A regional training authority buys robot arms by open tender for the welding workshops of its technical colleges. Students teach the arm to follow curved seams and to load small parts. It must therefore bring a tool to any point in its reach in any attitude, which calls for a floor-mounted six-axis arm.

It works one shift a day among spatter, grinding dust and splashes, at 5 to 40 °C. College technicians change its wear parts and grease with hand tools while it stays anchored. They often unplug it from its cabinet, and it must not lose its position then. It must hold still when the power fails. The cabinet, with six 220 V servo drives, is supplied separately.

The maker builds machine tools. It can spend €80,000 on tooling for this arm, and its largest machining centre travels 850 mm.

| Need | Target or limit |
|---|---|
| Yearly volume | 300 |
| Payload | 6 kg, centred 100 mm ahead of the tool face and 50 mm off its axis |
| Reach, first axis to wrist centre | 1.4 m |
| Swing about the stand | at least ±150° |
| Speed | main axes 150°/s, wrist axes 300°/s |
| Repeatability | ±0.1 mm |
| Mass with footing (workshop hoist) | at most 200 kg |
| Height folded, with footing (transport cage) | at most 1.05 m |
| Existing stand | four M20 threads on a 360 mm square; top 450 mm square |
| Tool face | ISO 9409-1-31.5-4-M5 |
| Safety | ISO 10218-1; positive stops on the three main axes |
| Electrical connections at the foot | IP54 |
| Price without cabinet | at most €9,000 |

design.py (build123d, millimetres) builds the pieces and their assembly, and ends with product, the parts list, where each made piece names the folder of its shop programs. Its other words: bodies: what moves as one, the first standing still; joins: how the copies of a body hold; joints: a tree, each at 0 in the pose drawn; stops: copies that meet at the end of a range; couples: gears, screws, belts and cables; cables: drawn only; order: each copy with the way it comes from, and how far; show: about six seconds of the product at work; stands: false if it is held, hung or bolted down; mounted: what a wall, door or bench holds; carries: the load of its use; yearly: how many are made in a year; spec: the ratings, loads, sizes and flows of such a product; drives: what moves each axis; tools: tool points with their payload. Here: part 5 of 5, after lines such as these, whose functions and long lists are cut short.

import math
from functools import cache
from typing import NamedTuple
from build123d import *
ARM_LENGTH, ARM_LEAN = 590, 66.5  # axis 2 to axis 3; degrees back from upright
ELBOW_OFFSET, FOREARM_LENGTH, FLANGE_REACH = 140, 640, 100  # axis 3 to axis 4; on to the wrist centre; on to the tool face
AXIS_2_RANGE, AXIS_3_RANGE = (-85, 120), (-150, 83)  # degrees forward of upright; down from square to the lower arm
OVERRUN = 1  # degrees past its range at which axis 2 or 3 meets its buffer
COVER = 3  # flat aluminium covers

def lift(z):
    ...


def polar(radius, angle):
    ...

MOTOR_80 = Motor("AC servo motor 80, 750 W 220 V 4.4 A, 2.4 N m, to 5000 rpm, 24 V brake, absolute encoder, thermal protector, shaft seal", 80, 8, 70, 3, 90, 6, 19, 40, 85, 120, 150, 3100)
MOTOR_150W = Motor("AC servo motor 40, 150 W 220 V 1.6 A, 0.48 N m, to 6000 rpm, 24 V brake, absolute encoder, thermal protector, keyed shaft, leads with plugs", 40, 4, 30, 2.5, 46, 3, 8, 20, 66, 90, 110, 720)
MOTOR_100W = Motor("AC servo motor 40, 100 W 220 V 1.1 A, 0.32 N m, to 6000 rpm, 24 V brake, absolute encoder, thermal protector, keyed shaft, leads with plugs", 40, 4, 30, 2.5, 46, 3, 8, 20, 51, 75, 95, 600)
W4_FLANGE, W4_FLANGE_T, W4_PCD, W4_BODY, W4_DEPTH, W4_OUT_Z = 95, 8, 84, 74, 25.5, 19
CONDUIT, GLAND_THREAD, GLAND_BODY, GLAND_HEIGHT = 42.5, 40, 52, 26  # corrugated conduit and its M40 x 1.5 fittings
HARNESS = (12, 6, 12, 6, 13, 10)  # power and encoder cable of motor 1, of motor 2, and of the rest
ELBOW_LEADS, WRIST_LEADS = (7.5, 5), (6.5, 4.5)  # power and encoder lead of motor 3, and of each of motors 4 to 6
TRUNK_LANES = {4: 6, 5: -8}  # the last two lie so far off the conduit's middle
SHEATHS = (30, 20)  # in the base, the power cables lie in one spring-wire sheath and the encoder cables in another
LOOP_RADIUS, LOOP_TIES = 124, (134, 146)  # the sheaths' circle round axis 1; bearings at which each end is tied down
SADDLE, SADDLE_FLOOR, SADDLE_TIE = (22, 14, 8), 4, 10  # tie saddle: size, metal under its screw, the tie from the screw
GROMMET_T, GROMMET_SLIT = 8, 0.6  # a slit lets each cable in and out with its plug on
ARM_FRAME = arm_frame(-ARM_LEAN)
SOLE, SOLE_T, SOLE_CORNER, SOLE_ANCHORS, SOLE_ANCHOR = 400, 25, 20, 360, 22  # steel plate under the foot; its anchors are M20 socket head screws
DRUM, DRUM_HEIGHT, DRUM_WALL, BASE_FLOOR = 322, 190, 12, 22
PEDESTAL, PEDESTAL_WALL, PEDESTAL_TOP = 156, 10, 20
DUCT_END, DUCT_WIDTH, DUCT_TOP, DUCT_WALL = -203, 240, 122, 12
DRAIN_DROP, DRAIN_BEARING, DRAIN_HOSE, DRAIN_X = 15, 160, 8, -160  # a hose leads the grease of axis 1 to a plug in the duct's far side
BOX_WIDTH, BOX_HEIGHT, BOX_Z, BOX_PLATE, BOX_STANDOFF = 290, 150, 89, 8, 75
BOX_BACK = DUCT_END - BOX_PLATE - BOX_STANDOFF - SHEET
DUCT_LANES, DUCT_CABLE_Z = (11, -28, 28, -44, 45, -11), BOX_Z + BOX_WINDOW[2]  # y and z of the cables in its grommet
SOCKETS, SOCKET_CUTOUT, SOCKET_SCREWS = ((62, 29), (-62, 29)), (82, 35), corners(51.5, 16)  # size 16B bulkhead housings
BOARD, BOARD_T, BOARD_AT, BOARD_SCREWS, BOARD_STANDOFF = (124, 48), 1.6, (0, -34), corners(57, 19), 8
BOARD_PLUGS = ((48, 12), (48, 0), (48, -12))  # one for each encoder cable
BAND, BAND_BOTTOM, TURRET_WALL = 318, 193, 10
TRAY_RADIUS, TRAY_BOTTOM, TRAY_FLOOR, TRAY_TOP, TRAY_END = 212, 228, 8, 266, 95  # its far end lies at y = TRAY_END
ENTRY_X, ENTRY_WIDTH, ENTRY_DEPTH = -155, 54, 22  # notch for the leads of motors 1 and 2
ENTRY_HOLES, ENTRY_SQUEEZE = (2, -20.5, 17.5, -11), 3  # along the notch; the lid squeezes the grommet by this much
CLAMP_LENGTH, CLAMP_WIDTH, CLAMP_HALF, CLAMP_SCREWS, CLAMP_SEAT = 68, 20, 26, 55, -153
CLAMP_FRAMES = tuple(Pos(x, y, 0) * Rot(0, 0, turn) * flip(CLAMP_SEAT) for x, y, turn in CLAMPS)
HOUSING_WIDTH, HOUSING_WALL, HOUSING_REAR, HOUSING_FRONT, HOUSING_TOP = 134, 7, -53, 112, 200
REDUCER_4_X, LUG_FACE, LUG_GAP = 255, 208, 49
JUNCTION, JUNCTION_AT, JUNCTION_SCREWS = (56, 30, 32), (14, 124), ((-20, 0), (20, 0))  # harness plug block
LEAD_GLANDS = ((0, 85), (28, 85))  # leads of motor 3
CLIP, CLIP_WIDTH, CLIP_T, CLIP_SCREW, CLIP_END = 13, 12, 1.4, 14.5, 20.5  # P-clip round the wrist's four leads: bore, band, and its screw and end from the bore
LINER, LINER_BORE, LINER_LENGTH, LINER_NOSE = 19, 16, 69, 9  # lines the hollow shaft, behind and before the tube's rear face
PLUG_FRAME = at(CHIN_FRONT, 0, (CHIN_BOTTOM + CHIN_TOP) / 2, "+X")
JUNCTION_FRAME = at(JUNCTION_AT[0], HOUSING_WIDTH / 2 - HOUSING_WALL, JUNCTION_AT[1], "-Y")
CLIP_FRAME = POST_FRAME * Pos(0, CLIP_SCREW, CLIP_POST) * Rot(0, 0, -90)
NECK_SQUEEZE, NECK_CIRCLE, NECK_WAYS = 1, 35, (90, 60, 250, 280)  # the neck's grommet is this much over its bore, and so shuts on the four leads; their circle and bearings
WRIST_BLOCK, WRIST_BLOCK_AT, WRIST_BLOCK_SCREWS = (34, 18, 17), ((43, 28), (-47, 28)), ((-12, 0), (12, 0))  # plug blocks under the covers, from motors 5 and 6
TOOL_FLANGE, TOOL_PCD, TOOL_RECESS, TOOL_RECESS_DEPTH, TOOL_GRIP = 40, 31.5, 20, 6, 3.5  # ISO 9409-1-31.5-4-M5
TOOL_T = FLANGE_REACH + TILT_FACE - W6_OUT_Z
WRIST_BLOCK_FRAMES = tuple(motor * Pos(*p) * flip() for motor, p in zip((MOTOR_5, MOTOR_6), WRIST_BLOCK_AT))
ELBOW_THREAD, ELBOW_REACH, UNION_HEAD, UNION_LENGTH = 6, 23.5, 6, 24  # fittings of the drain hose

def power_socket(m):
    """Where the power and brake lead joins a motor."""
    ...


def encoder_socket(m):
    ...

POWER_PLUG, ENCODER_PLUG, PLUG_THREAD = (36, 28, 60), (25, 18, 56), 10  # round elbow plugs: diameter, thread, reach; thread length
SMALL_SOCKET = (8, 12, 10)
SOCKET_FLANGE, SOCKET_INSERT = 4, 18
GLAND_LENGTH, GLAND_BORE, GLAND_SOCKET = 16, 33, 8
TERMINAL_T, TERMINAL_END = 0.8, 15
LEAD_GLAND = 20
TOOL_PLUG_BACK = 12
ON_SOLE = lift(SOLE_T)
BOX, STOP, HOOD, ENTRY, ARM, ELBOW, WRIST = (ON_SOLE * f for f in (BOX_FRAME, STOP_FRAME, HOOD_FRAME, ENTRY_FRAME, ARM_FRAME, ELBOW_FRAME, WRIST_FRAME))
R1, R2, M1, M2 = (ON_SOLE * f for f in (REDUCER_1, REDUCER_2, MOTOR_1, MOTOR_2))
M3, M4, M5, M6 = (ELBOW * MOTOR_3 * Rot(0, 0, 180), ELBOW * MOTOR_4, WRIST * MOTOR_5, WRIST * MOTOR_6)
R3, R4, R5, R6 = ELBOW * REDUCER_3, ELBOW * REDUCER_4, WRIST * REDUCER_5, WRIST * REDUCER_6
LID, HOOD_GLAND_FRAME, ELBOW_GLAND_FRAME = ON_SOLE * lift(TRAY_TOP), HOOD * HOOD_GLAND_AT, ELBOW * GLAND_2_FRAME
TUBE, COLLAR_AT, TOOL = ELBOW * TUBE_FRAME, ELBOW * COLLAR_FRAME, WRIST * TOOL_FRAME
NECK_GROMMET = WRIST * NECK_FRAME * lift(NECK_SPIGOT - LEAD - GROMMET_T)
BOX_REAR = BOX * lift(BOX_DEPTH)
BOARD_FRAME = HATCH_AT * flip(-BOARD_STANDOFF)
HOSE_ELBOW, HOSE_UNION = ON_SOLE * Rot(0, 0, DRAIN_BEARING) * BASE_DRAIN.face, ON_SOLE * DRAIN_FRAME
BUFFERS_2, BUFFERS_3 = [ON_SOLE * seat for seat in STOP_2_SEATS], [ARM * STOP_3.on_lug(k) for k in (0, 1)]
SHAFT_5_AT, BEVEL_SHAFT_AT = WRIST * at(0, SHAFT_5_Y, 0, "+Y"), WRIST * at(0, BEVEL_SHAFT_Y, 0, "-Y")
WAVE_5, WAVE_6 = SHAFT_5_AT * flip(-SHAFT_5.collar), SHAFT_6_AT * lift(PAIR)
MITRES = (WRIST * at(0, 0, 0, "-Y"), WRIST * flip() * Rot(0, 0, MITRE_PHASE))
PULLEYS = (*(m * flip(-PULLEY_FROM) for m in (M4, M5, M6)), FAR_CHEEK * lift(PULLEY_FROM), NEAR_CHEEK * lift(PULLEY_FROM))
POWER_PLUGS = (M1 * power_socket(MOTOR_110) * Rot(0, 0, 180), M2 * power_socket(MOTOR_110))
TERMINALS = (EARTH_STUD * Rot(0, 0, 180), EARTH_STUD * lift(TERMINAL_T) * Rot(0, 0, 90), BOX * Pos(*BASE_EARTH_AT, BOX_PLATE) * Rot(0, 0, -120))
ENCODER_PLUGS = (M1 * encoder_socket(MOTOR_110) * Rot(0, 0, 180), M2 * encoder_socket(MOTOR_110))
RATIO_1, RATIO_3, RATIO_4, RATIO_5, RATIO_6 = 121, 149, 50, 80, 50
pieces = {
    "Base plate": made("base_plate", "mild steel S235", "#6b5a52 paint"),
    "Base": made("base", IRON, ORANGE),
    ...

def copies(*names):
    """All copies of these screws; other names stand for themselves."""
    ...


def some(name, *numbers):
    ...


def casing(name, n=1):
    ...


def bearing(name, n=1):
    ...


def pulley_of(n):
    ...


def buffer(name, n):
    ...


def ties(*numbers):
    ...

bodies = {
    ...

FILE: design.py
    "rotor 2": ["Large motor rotor-2", "Large reducer input gear-2", "Motor key-2", "Gear screw-2"],
    "rotor 3": ["Elbow motor rotor-1", "Elbow reducer input gear-1", "Motor key-3", "Gear screw-3"],
    "input 4": copies("Forearm reducer input-1", "Hollow pulley-1", "Hollow pulley screw"),
    "rotor 4": ["Forearm motor rotor-1", *pulley_of(1)],
    "input 5": ["Axis 5 input shaft-1", "Wrist reducer wave generator-1", "Wave key-1", "Wave set screw-1", *pulley_of(4), "Small bearing inner ring-1", "Tip bearing inner ring-1"],
    "rotor 5": ["Wrist motor rotor-1", *pulley_of(2)],
    "input 6": ["Axis 6 input shaft-1", "Flange reducer wave generator-1", "Wave key-2", "Wave set screw-2", "Mitre gear-2", "Mitre key-2", "Mitre set screw-2", *some("Small bearing inner ring", 4, 5), "Bearing spacer-2"],
    "bevel shaft": ["Bevel shaft-1", "Mitre gear-1", "Mitre key-1", "Mitre set screw-1", *pulley_of(5), *some("Small bearing inner ring", 2, 3), "Bearing spacer-1"],
    "rotor 6": ["Wrist motor rotor-2", *pulley_of(3)],
}


def hinge(name, on, moves, place, *travel):
    """A hinge about the z axis of a place."""
    return {"name": name, "type": "hinge", "on": on, "moves": moves, "at": tuple(place.position), "axis": tuple(Plane(place).z_dir), **({"range": travel} if travel else {})}


joints = [
    hinge("axis 1", "base", "turret", R1, -169, 169),
    hinge("axis 2", "turret", "lower arm", R2, *(end + ARM_LEAN for end in AXIS_2_RANGE)),
    hinge("axis 3", "lower arm", "elbow", R3, *(end - ARM_LEAN for end in AXIS_3_RANGE)),
    hinge("axis 4", "elbow", "forearm", R4, -180, 180),
    hinge("axis 5", "forearm", "wrist", R5, -90 - 135, -90 + 135),
    hinge("axis 6", "wrist", "flange", R6, -360, 360),
    *[hinge(name, on, name, place) for name, on, place in (
        ("rotor 1", "turret", M1), ("rotor 2", "turret", M2), ("rotor 3", "elbow", M3), ("input 4", "elbow", R4), ("rotor 4", "elbow", PULLEYS[0]), ("input 5", "forearm", R5),
        ("rotor 5", "forearm", PULLEYS[1]), ("input 6", "wrist", R6), ("bevel shaft", "wrist", BEVEL_SHAFT_AT), ("rotor 6", "forearm", PULLEYS[2]))],
]

# The buffers of axes 2 and 3 and the sleeve of axis 1 are met a degree past the ends of the controller's ranges.
stops = [{"joint": joint["name"], "at": end + side * OVERRUN, "between": list(pair)}
         for joint, pairs in zip(joints, ([("Turret-1", "Stop sleeve-1")] * 2, [("Lower arm-1", b) for b in some("Shoulder buffer", 1, 2)], [("Elbow housing-1", b) for b in some("Elbow buffer", 1, 2)]))
         for end, side, pair in zip(joint["range"], (-1, 1), pairs)]

couples = [
    *[{"follows": follows, "drive": drive, "ratio": ratio, "between": [fast, slow], "unit": True} for follows, drive, ratio, fast, slow in (
        ("rotor 1", "axis 1", -RATIO_1, "Large reducer input gear-1", "Large reducer carrier-1"),
        ("rotor 2", "axis 2", RATIO_1, "Large reducer input gear-2", "Large reducer carrier-2"),
        ("rotor 3", "axis 3", -RATIO_3, "Elbow reducer input gear-1", "Elbow reducer carrier-1"),
        ("input 4", "axis 4", -RATIO_4, "Forearm reducer input-1", "Forearm reducer output-1"),
        ("input 5", "axis 5", -RATIO_5, "Wrist reducer wave generator-1", "Wrist reducer output-1"),
        ("input 6", "axis 6", -RATIO_6, "Flange reducer wave generator-1", "Flange reducer output-1"))],
    {"follows": "rotor 4", "drive": "input 4", "between": ["Pulley-1", "Hollow pulley-1"], "belt": "Axis 4 belt-1"},
    {"follows": "rotor 5", "drive": "input 5", "between": ["Pulley-2", "Plain pulley-1"], "belt": "Axis 5 belt-1"},
    {"follows": "bevel shaft", "drive": "input 6", "ratio": -1, "between": ["Mitre gear-1", "Mitre gear-2"]},
    {"follows": "rotor 6", "drive": "bevel shaft", "between": ["Pulley-3", "Plain pulley-2"], "belt": "Axis 6 belt-1"},
]

# Torques are the reducers' ratings, which the motors exceed at 80% (cycloidal) or 70% (belt and strain wave); on axis 5 the motor sets the rated one.
# At full speed motors 1 and 2 turn at 3630 rpm, and they give the rated torque up to 167 degrees a second; motor 3 stays under 5000 rpm and the small ones under 6000.
drives = [{"joint": f"axis {axis}", "by": [f"{motor} motor stator-{n}", f"{motor} motor rotor-{n}"], "rated": rated, "peak": peak, "speed": speed, "brake": True, **more}
          for axis, motor, n, rated, peak, speed, more in (
              (1, "Large", 1, 412, 1029, 180, {}), (2, "Large", 2, 412, 1029, 180, {}), (3, "Elbow", 1, 167, 412, 200, {}),
              (4, "Forearm", 1, 25, 56, 400, {}), (5, "Wrist", 1, 17.5, 37, 356, {}), (6, "Wrist", 2, 7, 23, 600, {"with": "axis 5"}))]

joins = [
    *[[f"Board standoff-{n}", "Battery hatch-1", "press"] for n in (1, 2, 3, 4)],
    *[[f"Hatch nut-{n}", "Connector box-1", "press"] for n in (1, 2, 3, 4)],
    *[[f"Blind nut-{n}", "Connector box-1", "press"] for n in (1, 2, 3, 4)],
    *[[f"Box side-{n}", other, "weld"] for n in (1, 2) for other in ("Connector box-1", "Box frame-1")],
    ["Box frame-1", "Connector box-1", "weld"],
    ["Box gasket-1", "Box plate-1", "glue"],
    ["Neck grommet-1", "Wrist fork-1", "press"],
    ["Duct grommet-1", "Box plate-1", "glue"],
    ["Elbow pad-1", "Elbow housing-1", "glue"],
    *[[*buffer(name, n), "glue"] for name in ("Shoulder", "Elbow") for n in (1, 2)],  # bonded by their maker
    *[[tie, f"Tie saddle-{n + 1}", "linked"] for n, tie in enumerate(ties(1, 2) + ties(3, 4))],
    ["Lip seal-1", "Collar-1", "press"],
    ["Shaft seal-1", "Input cap-1", "press"],
    ["Shaft seal-2", "Trunnion-1", "press"],
    ["Trunnion circlip-1", "Trunnion-1", "snap"],
    ["Bore circlip-1", "Trunnion-1", "snap"],
    ["Bore circlip-2", "Tilting body-1", "snap"],
    *[[pin, piece, "press"] for name, numbers, piece in (
        ("Foot", (1,), "Base plate-1"), ("Diamond", (1,), "Base plate-1"), ("Carrier", (1,), "Base-1"), ("Carrier", (2, 3), "Lower arm-1"), ("Tube", (1, 2), "Forearm tube-1"),
        ("Tilt", (1,), "Tilting body-1"), ("Flange", (1,), "Tool flange-1")) for pin in some(f"{name} dowel", *numbers)],
    *[[f"{name} bearing inner ring-{n}", shaft, "press"] for name, numbers, shaft in (
        ("Tilt", (1,), "Trunnion-1"), ("Tip", (1,), "Axis 5 input shaft-1"), ("Small", (1,), "Axis 5 input shaft-1"),
        ("Small", (2, 3), "Bevel shaft-1"), ("Small", (4, 5), "Axis 6 input shaft-1")) for n in numbers],
]


# ---------------------------------------------------------------- Cables
def via(body, frame, *points):
    """Points (x, y, z, way) of a cable that are fast to a body; the way, if left out, follows the neighbours."""
    return [(body, (frame * Pos(*p[:3])).position, Plane(frame * Plane((0, 0, 0), z_dir=p[3]).location).z_dir if len(p) > 3 else None) for p in points]


CABLE_BEND = 3.1  # radius of a laid cable's bends, in its diameters


def bent(d, before, frame, route, after):
    """Joins two legs by straights with rounded corners. route: the run on to the first corner, the corners between, and the run from the last one."""
    (body, start, out), (_, end, into), (first, *between, last) = before[-1], after[0], route
    spots, arcs = [start, start + out * first, *[(frame * Pos(*p)).position for p in between], end - into * last, end], [before[-1]]
    spots = [b for a, b in zip([end, *spots], spots) if (b - a).length > 0.1]  # the first corner may be the last
    for a, b, c in zip(spots, spots[1:], spots[2:]):
        u, v = (b - a).normalized(), (c - b).normalized()
        reach, count = CABLE_BEND * d * math.tan(math.radians(u.get_angle(v) / 2)), math.ceil(u.get_angle(v) / 24)
        arc = Edge.make_tangent_arc(b - u * reach, u, b + v * reach)
        for t in (k / count for k in range(count + 1)):
            if min((arc @ t - arcs[-1][1]).length, (arc @ t - end).length) > 0.5:
                arcs.append((body, arc @ t, arc % t))
    return before + arcs[1:] + after


def cable(d, *legs, finish="black rubber"):
    points = [p for leg in legs for p in leg]
    through = []
    for k, (body, spot_, way) in enumerate(points):
        before, after = points[max(k - 1, 0)][1], points[min(k + 1, len(points) - 1)][1]
        way = way or (spot_ - before).normalized() + (after - spot_).normalized() if 0 < k < len(points) - 1 or way else after - before
        through.append([body, [round(v, 3) for v in spot_], [round(v, 4) for v in way.normalized()]])
    return {"d": d, "finish": finish, "through": through}


PX, NX, PY, NY, PZ, NZ = (1, 0, 0), (-1, 0, 0), (0, 1, 0), (0, -1, 0), (0, 0, 1), (0, 0, -1)
LOOP_TURN, LOOP_END = 45, 153  # the loop of axis 1: bearings at which its bend starts and its sheath ends
SHEATH_LANES = ((-4, 6.3), (4.2, 3.3), (-4, -6.3), (4.2, -3.3), (7, 0), (-3.5, 0))  # each cable in its sheath: outward, and toward the middle of the bend
# Each cable's y and z on its insert, and its spare bight, which lets the box be drawn back for wiring
BIGHTS = (((32, 112), (45, (-219, 108, 111), (-242, 104, 19), 47)), ((-50, 125), (18, (-239, -94, 121), (-229, -91, 61), 24)),
          ((34, 125), (45, (-231, 115, 145), (-253, 124, 73), 41)), ((-60, 125), (17, (-248, -96, 125), (-229, -99, 50), 21)),
          ((47, 122), (37, (-222, 137, 118), (-249, 133, 36), 47)), ((-36, 124), (33, (-228, -105, 121), (-245, -109, 50), 33)))
DUCT_ROUTES = ((15, 45), (9, 21), (15, 40), (9, 19), (21, 41), (13, 32))  # on to the sheaths
# Up through the turret's floor to the entry grommet or the hood
TRAY_ROUTES = ((54, (-137, -8, 228), (-145, 20, 250), 40), (26, (-141, 52, 157), (-126, 21, 231), 47), (27, (-120, 7, 234), 39), (47, (-142, 25, 168), (-132, 29, 242), (-170, 48, 240), 14),
               (38, (-115, -20, 254), (-117, -74, 257), (-5, -109, 253), 29), (28, (-116, -16, 240), (-139, -102, 244), (-19, -122, 247), 19))


def in_sheath(side, outward=0, inward=0):
    """Along the base's floor, up in a rolling bend and back under the turret. At either end of axis 1, the bend has gone 85 degrees and still lies short of the ties."""
    r, radius = SHEATHS[side < 0] / 2, LOOP_RADIUS + outward
    low, high = BASE_FLOOR + r + inward, BAND_BOTTOM - SADDLE[2] - r - inward
    rise = (high - low) / 2

    def round_(angle, z, back):
        return (*polar(radius, side * angle), z, (*polar(1, side * (angle + back * 90)), 0))

    def rolled(angle):
        ahead, up = polar(1, angle)
        x, y, z, way = round_(LOOP_TURN - math.degrees(rise * up / LOOP_RADIUS), low + rise * (1 - ahead), -1)
        return x, y, z, (way[0] * ahead, way[1] * ahead, up)

    lower = [round_(angle, low + SADDLE[2], -1) for angle in (LOOP_END, LOOP_TIES[1], LOOP_TIES[0] - 4)] + [round_(angle, low, -1) for angle in (105, 75, LOOP_TURN)]
    upper = [round_(angle, high, 1) for angle in (LOOP_TURN, 75, 105, LOOP_TIES[0], LOOP_END)]
    return via("base", ON_SOLE, *lower, rolled(45), rolled(90)) + via("turret", ON_SOLE, rolled(135), *upper)


def in_duct_grommet(k):
    return via("base", ON_SOLE, *[(x, DUCT_LANES[k], DUCT_CABLE_Z, PX) for x in (DUCT_END - BOX_PLATE, DUCT_END)])


def base_loop(k, onward):
    """From its socket round a bight, through the duct and its sheath, and up into the tray. Power and encoder cables go opposite ways."""
    d, (pin, bight) = HARNESS[k], BIGHTS[k]
    box = bent(d, via("base", ON_SOLE, (BOX_BACK + SOCKET_INSERT, *pin, PX)), ON_SOLE, bight, in_duct_grommet(k))
    return bent(d, bent(d, box, ON_SOLE, DUCT_ROUTES[k], in_sheath(math.copysign(1, DUCT_LANES[k]), *SHEATH_LANES[k])), ON_SOLE, TRAY_ROUTES[k], onward)


def motor_lead(k, plug, kind, *bow):
    """To motor 1 or 2, through the entry grommet."""
    d, entry = HARNESS[k], via("turret", ON_SOLE, *[(ENTRY_X + ENTRY_HOLES[k], y, TRAY_TOP - ENTRY_DEPTH / 2, PY) for y in (TRAY_END - TURRET_WALL, TRAY_END)])
    return cable(d, bent(d, base_loop(k, entry), ON_SOLE, bow, via("turret", plug, (kind[0] / 2 + 18, 0, kind[2], NX))))


def battery_lead(k, plug):
    """The battery pair of an encoder cable leaves its jacket at the duct's grommet, and runs in a spare bight to its own plug on the board."""
    start = via("base", BOARD_FRAME, (*plug, BOARD_T + 6, PZ))
    z = BOX_Z + BOARD_AT[1] - plug[1] + 22
    return cable(3, bent(3, start, ON_SOLE, (14, (-254, 15, z), (-224, 15, z), 12), in_duct_grommet(k)[:1]), finish="red rubber")


CLAMP_Y = CLAMP_SEAT - CLAMP_HALF
SHOULDER_BOW = ((149, -162, 355, (5.4, -1.5, 8.3)), (160, -182, 445, (-3.7, -1.9, 9.1)), (92, -189, 504, (-9.6, 0.7, 2.6)))
ARM_SAG = ((-130, CLAMP_Y, 550),)
ELBOW_BOW = ((-346, -250, 733, (-3.3, -0.4, 9.4)), (-365, -215, 801, (-1, 8.2, 5.6)))  # how far it stands out, which is its slack


def conduit_path(aside=0, start=GLAND_SOCKET, end=GLAND_SOCKET):
    """From the hood's fitting round the shoulder, through both clamps and up into the elbow's fitting; aside: off its middle."""
    shift = ON_SOLE * Pos(0, aside, 0)
    clamps = [via("lower arm", shift * ARM_FRAME * f, (0, 0, CLAMP_HALF, PX)) for f in CLAMP_FRAMES]
    return (via("turret", HOOD_GLAND_FRAME, (0, aside, start, PZ), (0, aside, GLAND_HEIGHT, PZ)) + via("turret", shift, SHOULDER_BOW[0]) + via("lower arm", shift, *SHOULDER_BOW[1:]) +
            clamps[0] + via("lower arm", shift, *ARM_SAG) + clamps[1] + via("lower arm", shift, ELBOW_BOW[0]) + via("elbow", ON_SOLE * Pos(0, aside / 2, -aside / 1.2), ELBOW_BOW[1]) +
            via("elbow", ELBOW_GLAND_FRAME, (0, -aside, GLAND_HEIGHT, NZ), (0, -aside, end, NZ)))


def trunk(k):
    """To the plug block in the elbow, for motors 3 to 6 and the tool."""
    aside = TRUNK_LANES[k]
    return cable(HARNESS[k], base_loop(k, conduit_path(aside, -GLAND_LENGTH, -GLAND_LENGTH)), via("elbow", ELBOW * JUNCTION_FRAME, (0, -aside, JUNCTION[2], NZ)))


def from_block(y, z):
    """Out of the front of the elbow's plug block."""
    return via("elbow", ELBOW, (JUNCTION_AT[0] + JUNCTION[0] / 2, y, z, PX))


def lead_3(d, gland, socket, *bow):
    (x, z), face, under_block = LEAD_GLANDS[gland], HOUSING_WIDTH / 2, JUNCTION_AT[1] - JUNCTION[1] / 2
    y = face - HOUSING_WALL - JUNCTION[2] + 6
    through = via("elbow", ELBOW, (x, face - HOUSING_WALL, z, PY), (x, face + LEAD_GLAND, z, PY))
    inside_ = bent(d, via("elbow", ELBOW, (x, y, under_block, NZ)), ELBOW, (under_block - z, face - HOUSING_WALL - y), through)
    return cable(d, bent(d, inside_, ELBOW, bow, via("elbow", M3 * socket, (0, 0, SMALL_SOCKET[2] / 2, NZ))))


def lead_4(d, pin, socket, *route):
    return cable(d, bent(d, from_block(*pin), ELBOW, route, via("elbow", M4 * socket, (0, 0, -SMALL_SOCKET[2] / 2, PZ))))


def pigtail(n, k, *route):
    """The own lead of motor 5 or 6: toward its flange, out through the notch, and over to its plug block."""
    motor, (x, y), socket = (M5, M6)[n], WRIST_BLOCK_AT[n], (power_socket, encoder_socket)[k](MOTOR_100W)
    way, d = math.copysign(1, x), WRIST_LEADS[k]
    block = via("forearm", motor, (x - way * (WRIST_BLOCK[0] / 2 - 1), y + (-2, 5)[k], -13, (way, 0, 0)))
    return cable(d, bent(d, via("forearm", motor, (0, socket.position.Y, socket.position.Z - SMALL_SOCKET[1] / 2, NZ)), motor, route, block))


BUNDLE = ((1.2, 3.1), (-3.7, 2.1), (1.2, -3.1), (-3.7, -2.1))  # y and z of the wrist's four leads in clip and liner


def wrist_lead(n, k, aside, *route):
    """From the elbow's clip through the liner and along the tube, in which it twists, to the neck's grommet; then past motor 5 and up into its plug block."""
    d, (y, z), tube, axis = WRIST_LEADS[k], BUNDLE[2 * n + k], REDUCER_4_X + W4_OUT_Z, ELBOW * lift(ELBOW_OFFSET)
    clip = (CLIP_FRAME * lift(CLIP / 2 + CLIP_T)).position + (0, y, z)
    neck = via("forearm", NECK_GROMMET, *[(*polar(NECK_CIRCLE / 2, NECK_WAYS[2 * n + k]), depth, NZ) for depth in (GROMMET_T, 0)])
    return cable(d, from_block(clip.Y, clip.Z), via("elbow", ELBOW, (clip.X + CLIP_WIDTH / 2, clip.Y, clip.Z, PX)), via("elbow", axis, (tube - LINER_LENGTH - 40, y, z, PX)),
                 via("forearm", axis, (tube - LINER_LENGTH, y, z, PX), (tube + LINER_NOSE, y, z, PX)), bent(d, neck, WRIST, route, via("forearm", WRIST * WRIST_BLOCK_FRAMES[n], (aside, 0, 0, PZ))))


# Supply, all from the controller's cabinet, which is left out; it has the breakers and fuses, and its stop buttons open the drives' contactor and the brakes' 24 V.
#   220 V three-phase from six servo drives, heavy socket (male): motors 1 and 2 (6 A, 18 A for 3 s) on its six 40 A pins, by their own 12 mm leads (4 x 1.5 mm2, two pairs of 0.5, screen);
#     motor 3 (4.4 A, 13 A peak) and motors 4 to 6 (1.6 and 1.1 A, 5 A peak) on twelve 16 A pins, by the 13 mm trunk (4 x 0.75, 9 x 0.5, five pairs of 0.25, screen) and the elbow's 16 A plug block;
#     on from there by a 7.5 mm lead (4 x 0.75, 4 x 0.25) to motor 3 and 6.5 mm leads (4 x 0.5, 4 x 0.25) to the others; 5 and 6 also by a 10 A block each.
#     The four leads that cross axis 4 are loose, fine-stranded ETFE cores in braided sleeves, made for twisting.
#   24 V 4 A for six brakes (0.3 to 0.8 A, 3 A in all), each from its drive's brake output: twelve more 16 A pins, and a pair in each power lead.
#   The six thermal protectors lie in series on one loop to the controller's fault input: two pins, and the other pair in each power lead.
#   Signal socket (female, so that neither cabinet cable fits the other's socket), 37 of 72 pins:
#     5 V 0.2 A and data from each drive, with the screen five pins each: encoders 1 and 2 by 6 mm leads (three pairs of 0.14), encoders 3 to 6 by the 10 mm trunk (13 pairs), the plug blocks and 4.5 or 5 mm leads;
#     the tool plug's seven lines, by the 10 mm trunk: its own fused 24 V 2 A rail, 0 V, two outputs, two inputs and the shield.
#   3.6 V 0.3 mA from the battery board's two cells keeps the encoders' count of turns. It passes no socket, so the cabinet may be unplugged: each of the three encoder cables has a pair
#     that ends on its own plug on the board, and the elbow's block bridges the trunk's pair to encoders 3 to 6. The cells are changed one at a time.
#   Earth: from the heavy socket to the box's stud and on to the base's own screw; in each power lead to its motor, and so to turret, elbow and fork.
cables = [
    motor_lead(0, POWER_PLUGS[0], POWER_PLUG, 61, (-120, 189, 277), (-45, 156, 311), (-103, 108, 346), 20),
    motor_lead(1, ENCODER_PLUGS[0], ENCODER_PLUG, 38, (-78, 161, 319), (-78, 98, 412), 28),
    motor_lead(2, POWER_PLUGS[1], POWER_PLUG, 45, (-70, 195, 250), 120),
    motor_lead(3, ENCODER_PLUGS[1], ENCODER_PLUG, 60, (-125, 215, 290), 120),
    trunk(4),
    trunk(5),
    cable(CONDUIT, conduit_path(), finish="black plastic"),  # corrugated polyamide conduit
    lead_3(ELBOW_LEADS[0], 1, power_socket(MOTOR_80), 45, (86, 133, 62), 65),
    lead_3(ELBOW_LEADS[1], 0, encoder_socket(MOTOR_80), 16, (30, 125, 65), 28),
    lead_4(WRIST_LEADS[0], (54, 131), power_socket(MOTOR_150W), 34, 19),
    lead_4(WRIST_LEADS[1], (48, 127), encoder_socket(MOTOR_150W), 29, 13),
    wrist_lead(0, 0, -2.5, 5, (-177, -3, 25), 49),
    wrist_lead(0, 1, 3.5, 4, (-177, -9, 24), 54),
    wrist_lead(1, 0, 2.5, 6, (-176, 6, -26), 44),
    wrist_lead(1, 1, -3.5, 4, (-179, -4, -23), 49),
    pigtail(0, 0, 5, (-7, 27, 14), 35),
    pigtail(0, 1, 6, (-1, 34, 57), 31),
    pigtail(1, 0, 5, (-3, 27, 14), 29),
    pigtail(1, 1, 5, (-8, 32, 50), 27),
    cable(4, bent(4, from_block(32, 112), ELBOW, (9, (84, 19, 79), 12), via("elbow", ELBOW * PLUG_FRAME, (0, 0, COVER - TOOL_PLUG_BACK, PZ)))),
    cable(3, bent(3, via("base", BOX_REAR, (SOCKETS[1][0], SOCKETS[1][1] - 10, -SOCKET_INSERT, NZ)), BOX_REAR, (11, (-40, 2, -26), (65, 2, -12), 14), via("base", TERMINALS[0], (TERMINAL_END, 0, 2, NX))), finish="green rubber"),
    cable(3, via("base", TERMINALS[1], (TERMINAL_END, 0, 2, PX)), via("base", BOX, (90, -66, 70, NX), (-10, -66, 62, NX), (-34, -66, 42, NZ), (-10, -66, 22, PX), (70, -64, 18, PX)), via("base", TERMINALS[2], (TERMINAL_END, 0, 2, NX)), finish="green rubber"),
    *[battery_lead(k, plug) for k, plug in zip((5, 1, 3), BOARD_PLUGS)],
    *[cable(d, in_sheath(side), finish="bright steel") for side, d in zip((1, -1), SHEATHS)],  # greased spring-wire sheaths; the cables in them are rated for a moving bend of five diameters
    cable(DRAIN_HOSE, via("base", HOSE_ELBOW, (ELBOW_REACH - 12, 0, DRAIN_DROP, PX), (PEDESTAL / 2 + 4, 0, DRAIN_DROP, PX)), via("base", HOSE_UNION, (0, 0, -UNION_LENGTH, PZ), (0, 0, -DUCT_WALL, PZ)), finish="white plastic"),
]


# ---------------------------------------------------------------- Order of assembly
def fit(names, way, travel=60, **more):
    return {"put": copies(*([names] if isinstance(names, str) else names)), "from": way, "travel": travel, **more}


def first(*names):
    return {"put": list(names)}


def group(name, way, travel, *steps, **more):
    return [{"group": name, "steps": list(steps)}, {"put": [f"@{name}"], "from": way, "travel": travel, **more}]


def axis_of(place, way=PZ):
    return [round(v, 4) for v in (place * Pos(*way)).position - place.position]


def band(name):
    # An O-ring is stretched into its groove. A belt is laid round the motor's pulley, pushed on to the plain one, and drawn tight by sliding the motor
    return {"put": [name], "in_place": "opened"}


def plugged(way, travel, *numbers):
    return fit(some("Sealing ring", *numbers), way, travel), fit(some("Grease plug", *numbers), way, travel)


def geared_motor(name, n, k, place):
    """A motor with its input gear, keyed and held by the end screw, goes into its reducer."""
    return group(f"motor {k}", axis_of(place), 90, first(*casing(name, n), f"{name} motor rotor-{n}"), fit(f"Motor key-{k}", axis_of(place, PX), 10),
                 fit(f"{name} reducer input gear-{n}", axis_of(place, NZ)), fit(f"Gear screw-{k}", axis_of(place, NZ), 30))


def keyed(key, hub):
    return fit(key, axis_of(hub, NX), 6)


def with_pulley(n):
    wheel, key, screw = pulley_of(n)
    return [keyed(key, PULLEYS[n - 1]), fit(wheel, axis_of(PULLEYS[n - 1]), 25), fit(screw, axis_of(PULLEYS[n - 1], PX), 15)]


def tied_down(way, saddles, *numbers):
    return fit(some("Tie saddle", *saddles), way, 190), fit(some("Saddle screw", *saddles), way, 190), *[{"put": [tie], "in_place": "tied"} for tie in ties(*numbers)]


def buffered(name, places):
    return [fit(buffer(name, n + 1), axis_of(place), 20) for n, place in enumerate(places)]


def paired(shaft, n, way):
    """A shaft with its two bearings and their spacers."""
    return first(shaft), fit(bearing("Small", 2 * n), way), fit([f"Bearing spacer-{n}", f"Outer spacer-{n}"], way), fit(bearing("Small", 2 * n + 1), way)


def plated_motor(name, n, k, place):
    return first(*casing(name, n), f"{name} motor rotor-{n}"), fit(f"Motor plate-{k - 3}", axis_of(place, NZ), 25), fit(f"Motor {k} screw", axis_of(place), 120), *with_pulley(k - 3)


order = [
    first("Base plate-1"), fit("Foot dowel-1", PZ, 30), fit("Diamond dowel-1", PZ, 30),
    *group("base", PZ, 60,
           first("Base-1"), fit("Hose elbow-1", NZ, 120), fit("Hose union-1", PY, 30), *plugged(PY, 20, 1), *tied_down(PZ, (1, 2, 3, 4), 1, 2),
           *group("stop", PZ, 70, first("Stop pin-1"), fit("Stop sleeve-1", NZ, 120)), fit("Stop set screw-1", PY, 25),
           fit("Carrier dowel-1", PZ, 90), fit("Large carrier O-ring-1", PZ, 90),
           *group("turret", PZ, 120,
                  first("Turret-1"), *tied_down(NZ, (5, 6, 7, 8), 3, 4), *buffered("Shoulder", BUFFERS_2),
                  *group("reducer 1", NZ, 80, first("Large reducer case-1", "Large reducer carrier-1"), band("Large case O-ring-1")),
                  fit("Axis 1 case screw", NZ)),
           fit("Axis 1 carrier screw", NZ, 160)),
    *[{"put": some(name, *pair), "path": [(0, 0, 55), (0, side * 110, 0)]} for name in ("Foot washer", "Foot bolt") for pair, side in (((1, 2), 1), ((3, 4), -1))],
    *plugged(PZ, 400, 2), fit("Large motor O-ring-1", PZ, 400), *geared_motor("Large", 1, 1, M1), fit("Motor 1 screw", PZ, 260),
    *group("reducer 2", NY, 80, first("Large reducer case-2", "Large reducer carrier-2"), band("Large case O-ring-2")), fit("Axis 2 case screw", NY),
    fit("Large motor O-ring-2", PY), *geared_motor("Large", 2, 2, M2), fit("Motor 2 screw", PY, 260), *plugged(PZ, 30, 3), *plugged(PY, 260, 4),
    fit("Box plate-1", NX), fit("Box plate screw", NX), fit("Duct grommet-1", NX), fit("Ring terminal-3", NX), fit("Base earth screw", NX), fit(some("Box standoff", 1, 2, 3, 4), NX), fit("Box gasket-1", NX, 100),
    *group("box", NX, 100,
           first("Connector box-1"), fit("Box side-1", NY, 20), fit("Box side-2", PY, 20), fit("Box frame-1", PX, 30),
           fit(some("Blind nut", 1, 2, 3, 4), NZ, 20), fit(some("Hatch nut", 1, 2, 3, 4), PX, 90),
           fit(["Heavy socket-1", "Signal socket-1"], NX, 30), fit("Socket screw", NX, 40), fit(some("Socket nut", *range(1, 9)), PX, 90),
           fit("Ring terminal-1", PX, 90), fit("Ring terminal-2", PX, 90), fit("Earth screw", PX, 90), fit("Earth nut-1", NX, 30)),
    fit("Box screw", NX), fit("Hatch gasket-1", NX, 20),
    *group("hatch", NX, 40, first("Battery hatch-1"), fit(some("Board standoff", 1, 2, 3, 4), NX, 20), fit("Battery board-1", PX, 20), fit("Board screw", PX, 20)), fit("Hatch screw", NX, 20),
    fit("Entry grommet-1", PZ), fit("Tray lid-1", NX, 120), fit("Lid screw", PZ, 15), fit("Tab screw", axis_of(HOOD, NX), 15),
    *group("hood", axis_of(HOOD_GLAND_FRAME), 30, first("Hood-1"), fit("Conduit gland-1", axis_of(HOOD_GLAND_FRAME)), fit("Gland nut-1", axis_of(HOOD_GLAND_FRAME, NZ), 20)),
    fit("Hood screw", NY, 20),
    fit(["Power plug-1", "Encoder plug-1"], NX), fit(["Power plug-2", "Encoder plug-2"], NZ, 20),
    fit("Large carrier O-ring-2", NY),
    *group("lower arm", NY, 160, first("Lower arm-1"), fit(some("Carrier dowel", 2, 3), PY, 20), *buffered("Elbow", BUFFERS_3)), fit("Shoulder screw", NY, 90),
    *group("upper arm", PY, 20,
           first("Elbow housing-1"), fit("Elbow pad-1", NY),
           *group("reducer 3", NY, 60, first("Elbow reducer case-1", "Elbow reducer carrier-1"), band("Elbow case O-ring-1")), fit("Axis 3 case screw", NY), fit("Elbow carrier O-ring-1", NY),
           fit("Elbow motor O-ring-1", PY, 80), *geared_motor("Elbow", 1, 3, M3), fit("Motor 3 screw", PY, 170), *plugged(PY, 80, 5, 6), fit(some("Lead gland", 1, 2), PY),
           *group("reducer 4", PX, 90, first("Forearm reducer case-1", "Forearm reducer output-1", "Forearm reducer input-1"), fit("Hollow pulley-1", NX), fit("Hollow pulley screw", NX)),
           fit("Axis 4 case screw", PX),
           {"group": "motor 4", "steps": list(plated_motor("Forearm", 1, 4, M4))}, {"put": ["@motor 4"], "path": [(-40, 0, 0), (0, 0, 30), (-280, 0, 0)]},
           fit("Plate 4 screw", NX, 20), band("Axis 4 belt-1"),
           fit("Nose cover-1", NZ, 20), fit("Nose cover screw", NZ, 20),
           {"group": "lead clip", "steps": [first("Clip post-1"), fit("Lead clip-1", NY, 20), fit("Clip screw", NY, 20)]},
           {"put": ["@lead clip"], "path": [(0, -30, 0), (-160, 0, 0)]}, fit("Post screw", PY),
           {"put": ["Harness plug block-1"], "path": [(0, -40, 0), (-120, 0, 0)]}, fit("Junction screw", PY),
           {"put": ["Gland nut-2"], "path": [(0, 50, 0), (-120, 0, 0)]}, fit("Conduit gland-2", NY),
           *group("plug plate", PX, 30, first("Plug plate-1"), fit("Tool plug-1", PX), fit("Tool plug nut-1", NX)), fit("Plug plate screw", PX, 20),
           fit("Wire liner-1", PX, 120),
           *group("tube", PX, 60,
                  first("Forearm tube-1"), fit("Tube dowel-1", NX, 20), fit("Tube dowel-2", PX, 20),
                  *group("collar", NX, 60, first("Collar-1"), fit("Lip seal-1", NX))),
           fit("Tube screw", PX, 180), fit("Collar screw", PX)),
    fit("Elbow screw", NY, 80),
    *group("fork", PX, 60, first("Wrist fork-1"), fit("Neck grommet-1", NX, 20)), fit("Fork screw", PX, 130),
    *[step for k, place in ((5, M5), (6, M6)) for step in (*group(f"motor {k}", axis_of(place, NZ), 110, *plated_motor("Wrist", k - 4, k, place)), fit(f"Plate {k} screw", axis_of(place, NZ)))],
    fit("Wrist plug block-1", PY, 30), fit(some("Block screw", 1, 2), PY, 40), fit("Wrist plug block-2", NY, 30), fit(some("Block screw", 3, 4), NY, 40),
    fit("Throat cover-1", PZ, 100), fit("Throat screw", PX, 20),
    {"group": "wrist", "steps": [
        first("Tilting body-1"), fit("Tilt dowel-1", PY, 20), fit("Wrist output O-ring-1", PY, 20), fit(["Wrist reducer case-1", "Wrist reducer output-1"], PY), fit("Axis 5 output screw", NY),
        fit("Mitre gear-2", NY),
        *group("input 6", NZ, 50, *paired("Axis 6 input shaft-1", 2, NZ), keyed("Mitre key-2", MITRES[1]), keyed("Wave key-2", WAVE_6)),
        fit("Bore circlip-2", NZ, 30), fit("Mitre set screw-2", axis_of(MITRES[1], PX), 8),
        fit("Flange reducer wave generator-1", NZ), fit("Wave set screw-2", axis_of(WAVE_6, PX), 8), fit("Flange case O-ring-1", NZ, 20),
        fit(["Flange reducer case-1", "Flange reducer output-1"], NZ), fit("Axis 6 case screw", NZ),
        *group("flange", NZ, 30, first("Tool flange-1"), fit("Flange dowel-1", PZ, 20)), fit("Flange screw", NZ)]},
    {"put": ["@wrist"], "path": [(0, -2, 0), (120, 0, 0)]},
    fit("Axis 5 case screw", PY),
    *group("input 5", PY, 50,
           first("Input cap-1"), band("Cap O-ring-1"), *group("shaft 5", NY, 60, first("Axis 5 input shaft-1"), fit(bearing("Small", 1), PY)), fit("Shaft seal-1", NY),
           keyed("Wave key-1", WAVE_5), fit("Wrist reducer wave generator-1", NY), fit("Wave set screw-1", PX, 20), fit(bearing("Tip"), NY, 20), *with_pulley(4)),
    fit("Cap screw", PY),
    *group("trunnion", NY, 60,
           first("Trunnion-1"), band("Trunnion O-ring-1"), *group("bevel shaft", NY, 70, *paired("Bevel shaft-1", 1, NY)), fit("Bore circlip-1", NY, 30), fit("Shaft seal-2", PY, 30),
           keyed("Mitre key-1", MITRES[0]), fit("Mitre gear-1", PY), fit("Mitre set screw-1", PX, 20)),
    fit("Trunnion screw", NY), fit(bearing("Tilt"), NY), fit("Trunnion circlip-1", NY, 30), *with_pulley(5),
    band("Axis 5 belt-1"), band("Axis 6 belt-1"),
    fit("Wrist cover-1", PY), fit("Far cover screw", PY), fit("Wrist cover-2", NY), fit("Near cover screw", NY),
    fit(some("Clamp half", 1, 3), NY), fit(some("Clamp half", 2, 4), NY), fit("Clamp screw", NY, 80),
    fit("Rear cover-1", NX), fit("Rear cover screw", NX),
]


def pose(seconds, *angles):
    return {"move": {f"axis {k + 1}": angle for k, angle in enumerate(angles)}, "seconds": seconds}

product = {
    "name": "Six-axis industrial robot arm, 6 kg, 1.4 m", "yearly": 300,
    "pieces": pieces, "bodies": bodies, "joins": joins, "joints": joints, "stops": stops, "couples": couples, "drives": drives, "cables": cables, "order": order,
    "tools": [{"on": "Tool flange-1", "at": tuple((TOOL * lift(TOOL_T)).position), "payload_kg": 6}],
    "show": [pose(1.3, 0, 62, -58, 0, -50, 0), pose(1.2, -55, 100, -78, 40, -35, 180), pose(1.8, 35, 104, -88, -40, -30, -180), pose(1.1, 0, 70, -100, 100, -120, 0), pose(1.3, 0, 0, 0, 0, 0, 0)],
    "carries": [{"on": ["Tool flange-1"], "newtons": 60}],
    "stands": False, "mounted": ["Base plate-1"],
    "spec": {"grams": 151000 + 28000,
             "volts": 220, "mates": [["Tool flange-1", f"PCD {TOOL_PCD}"], ["Base plate-1", f"holes {SOLE_ANCHORS}"]]},
}
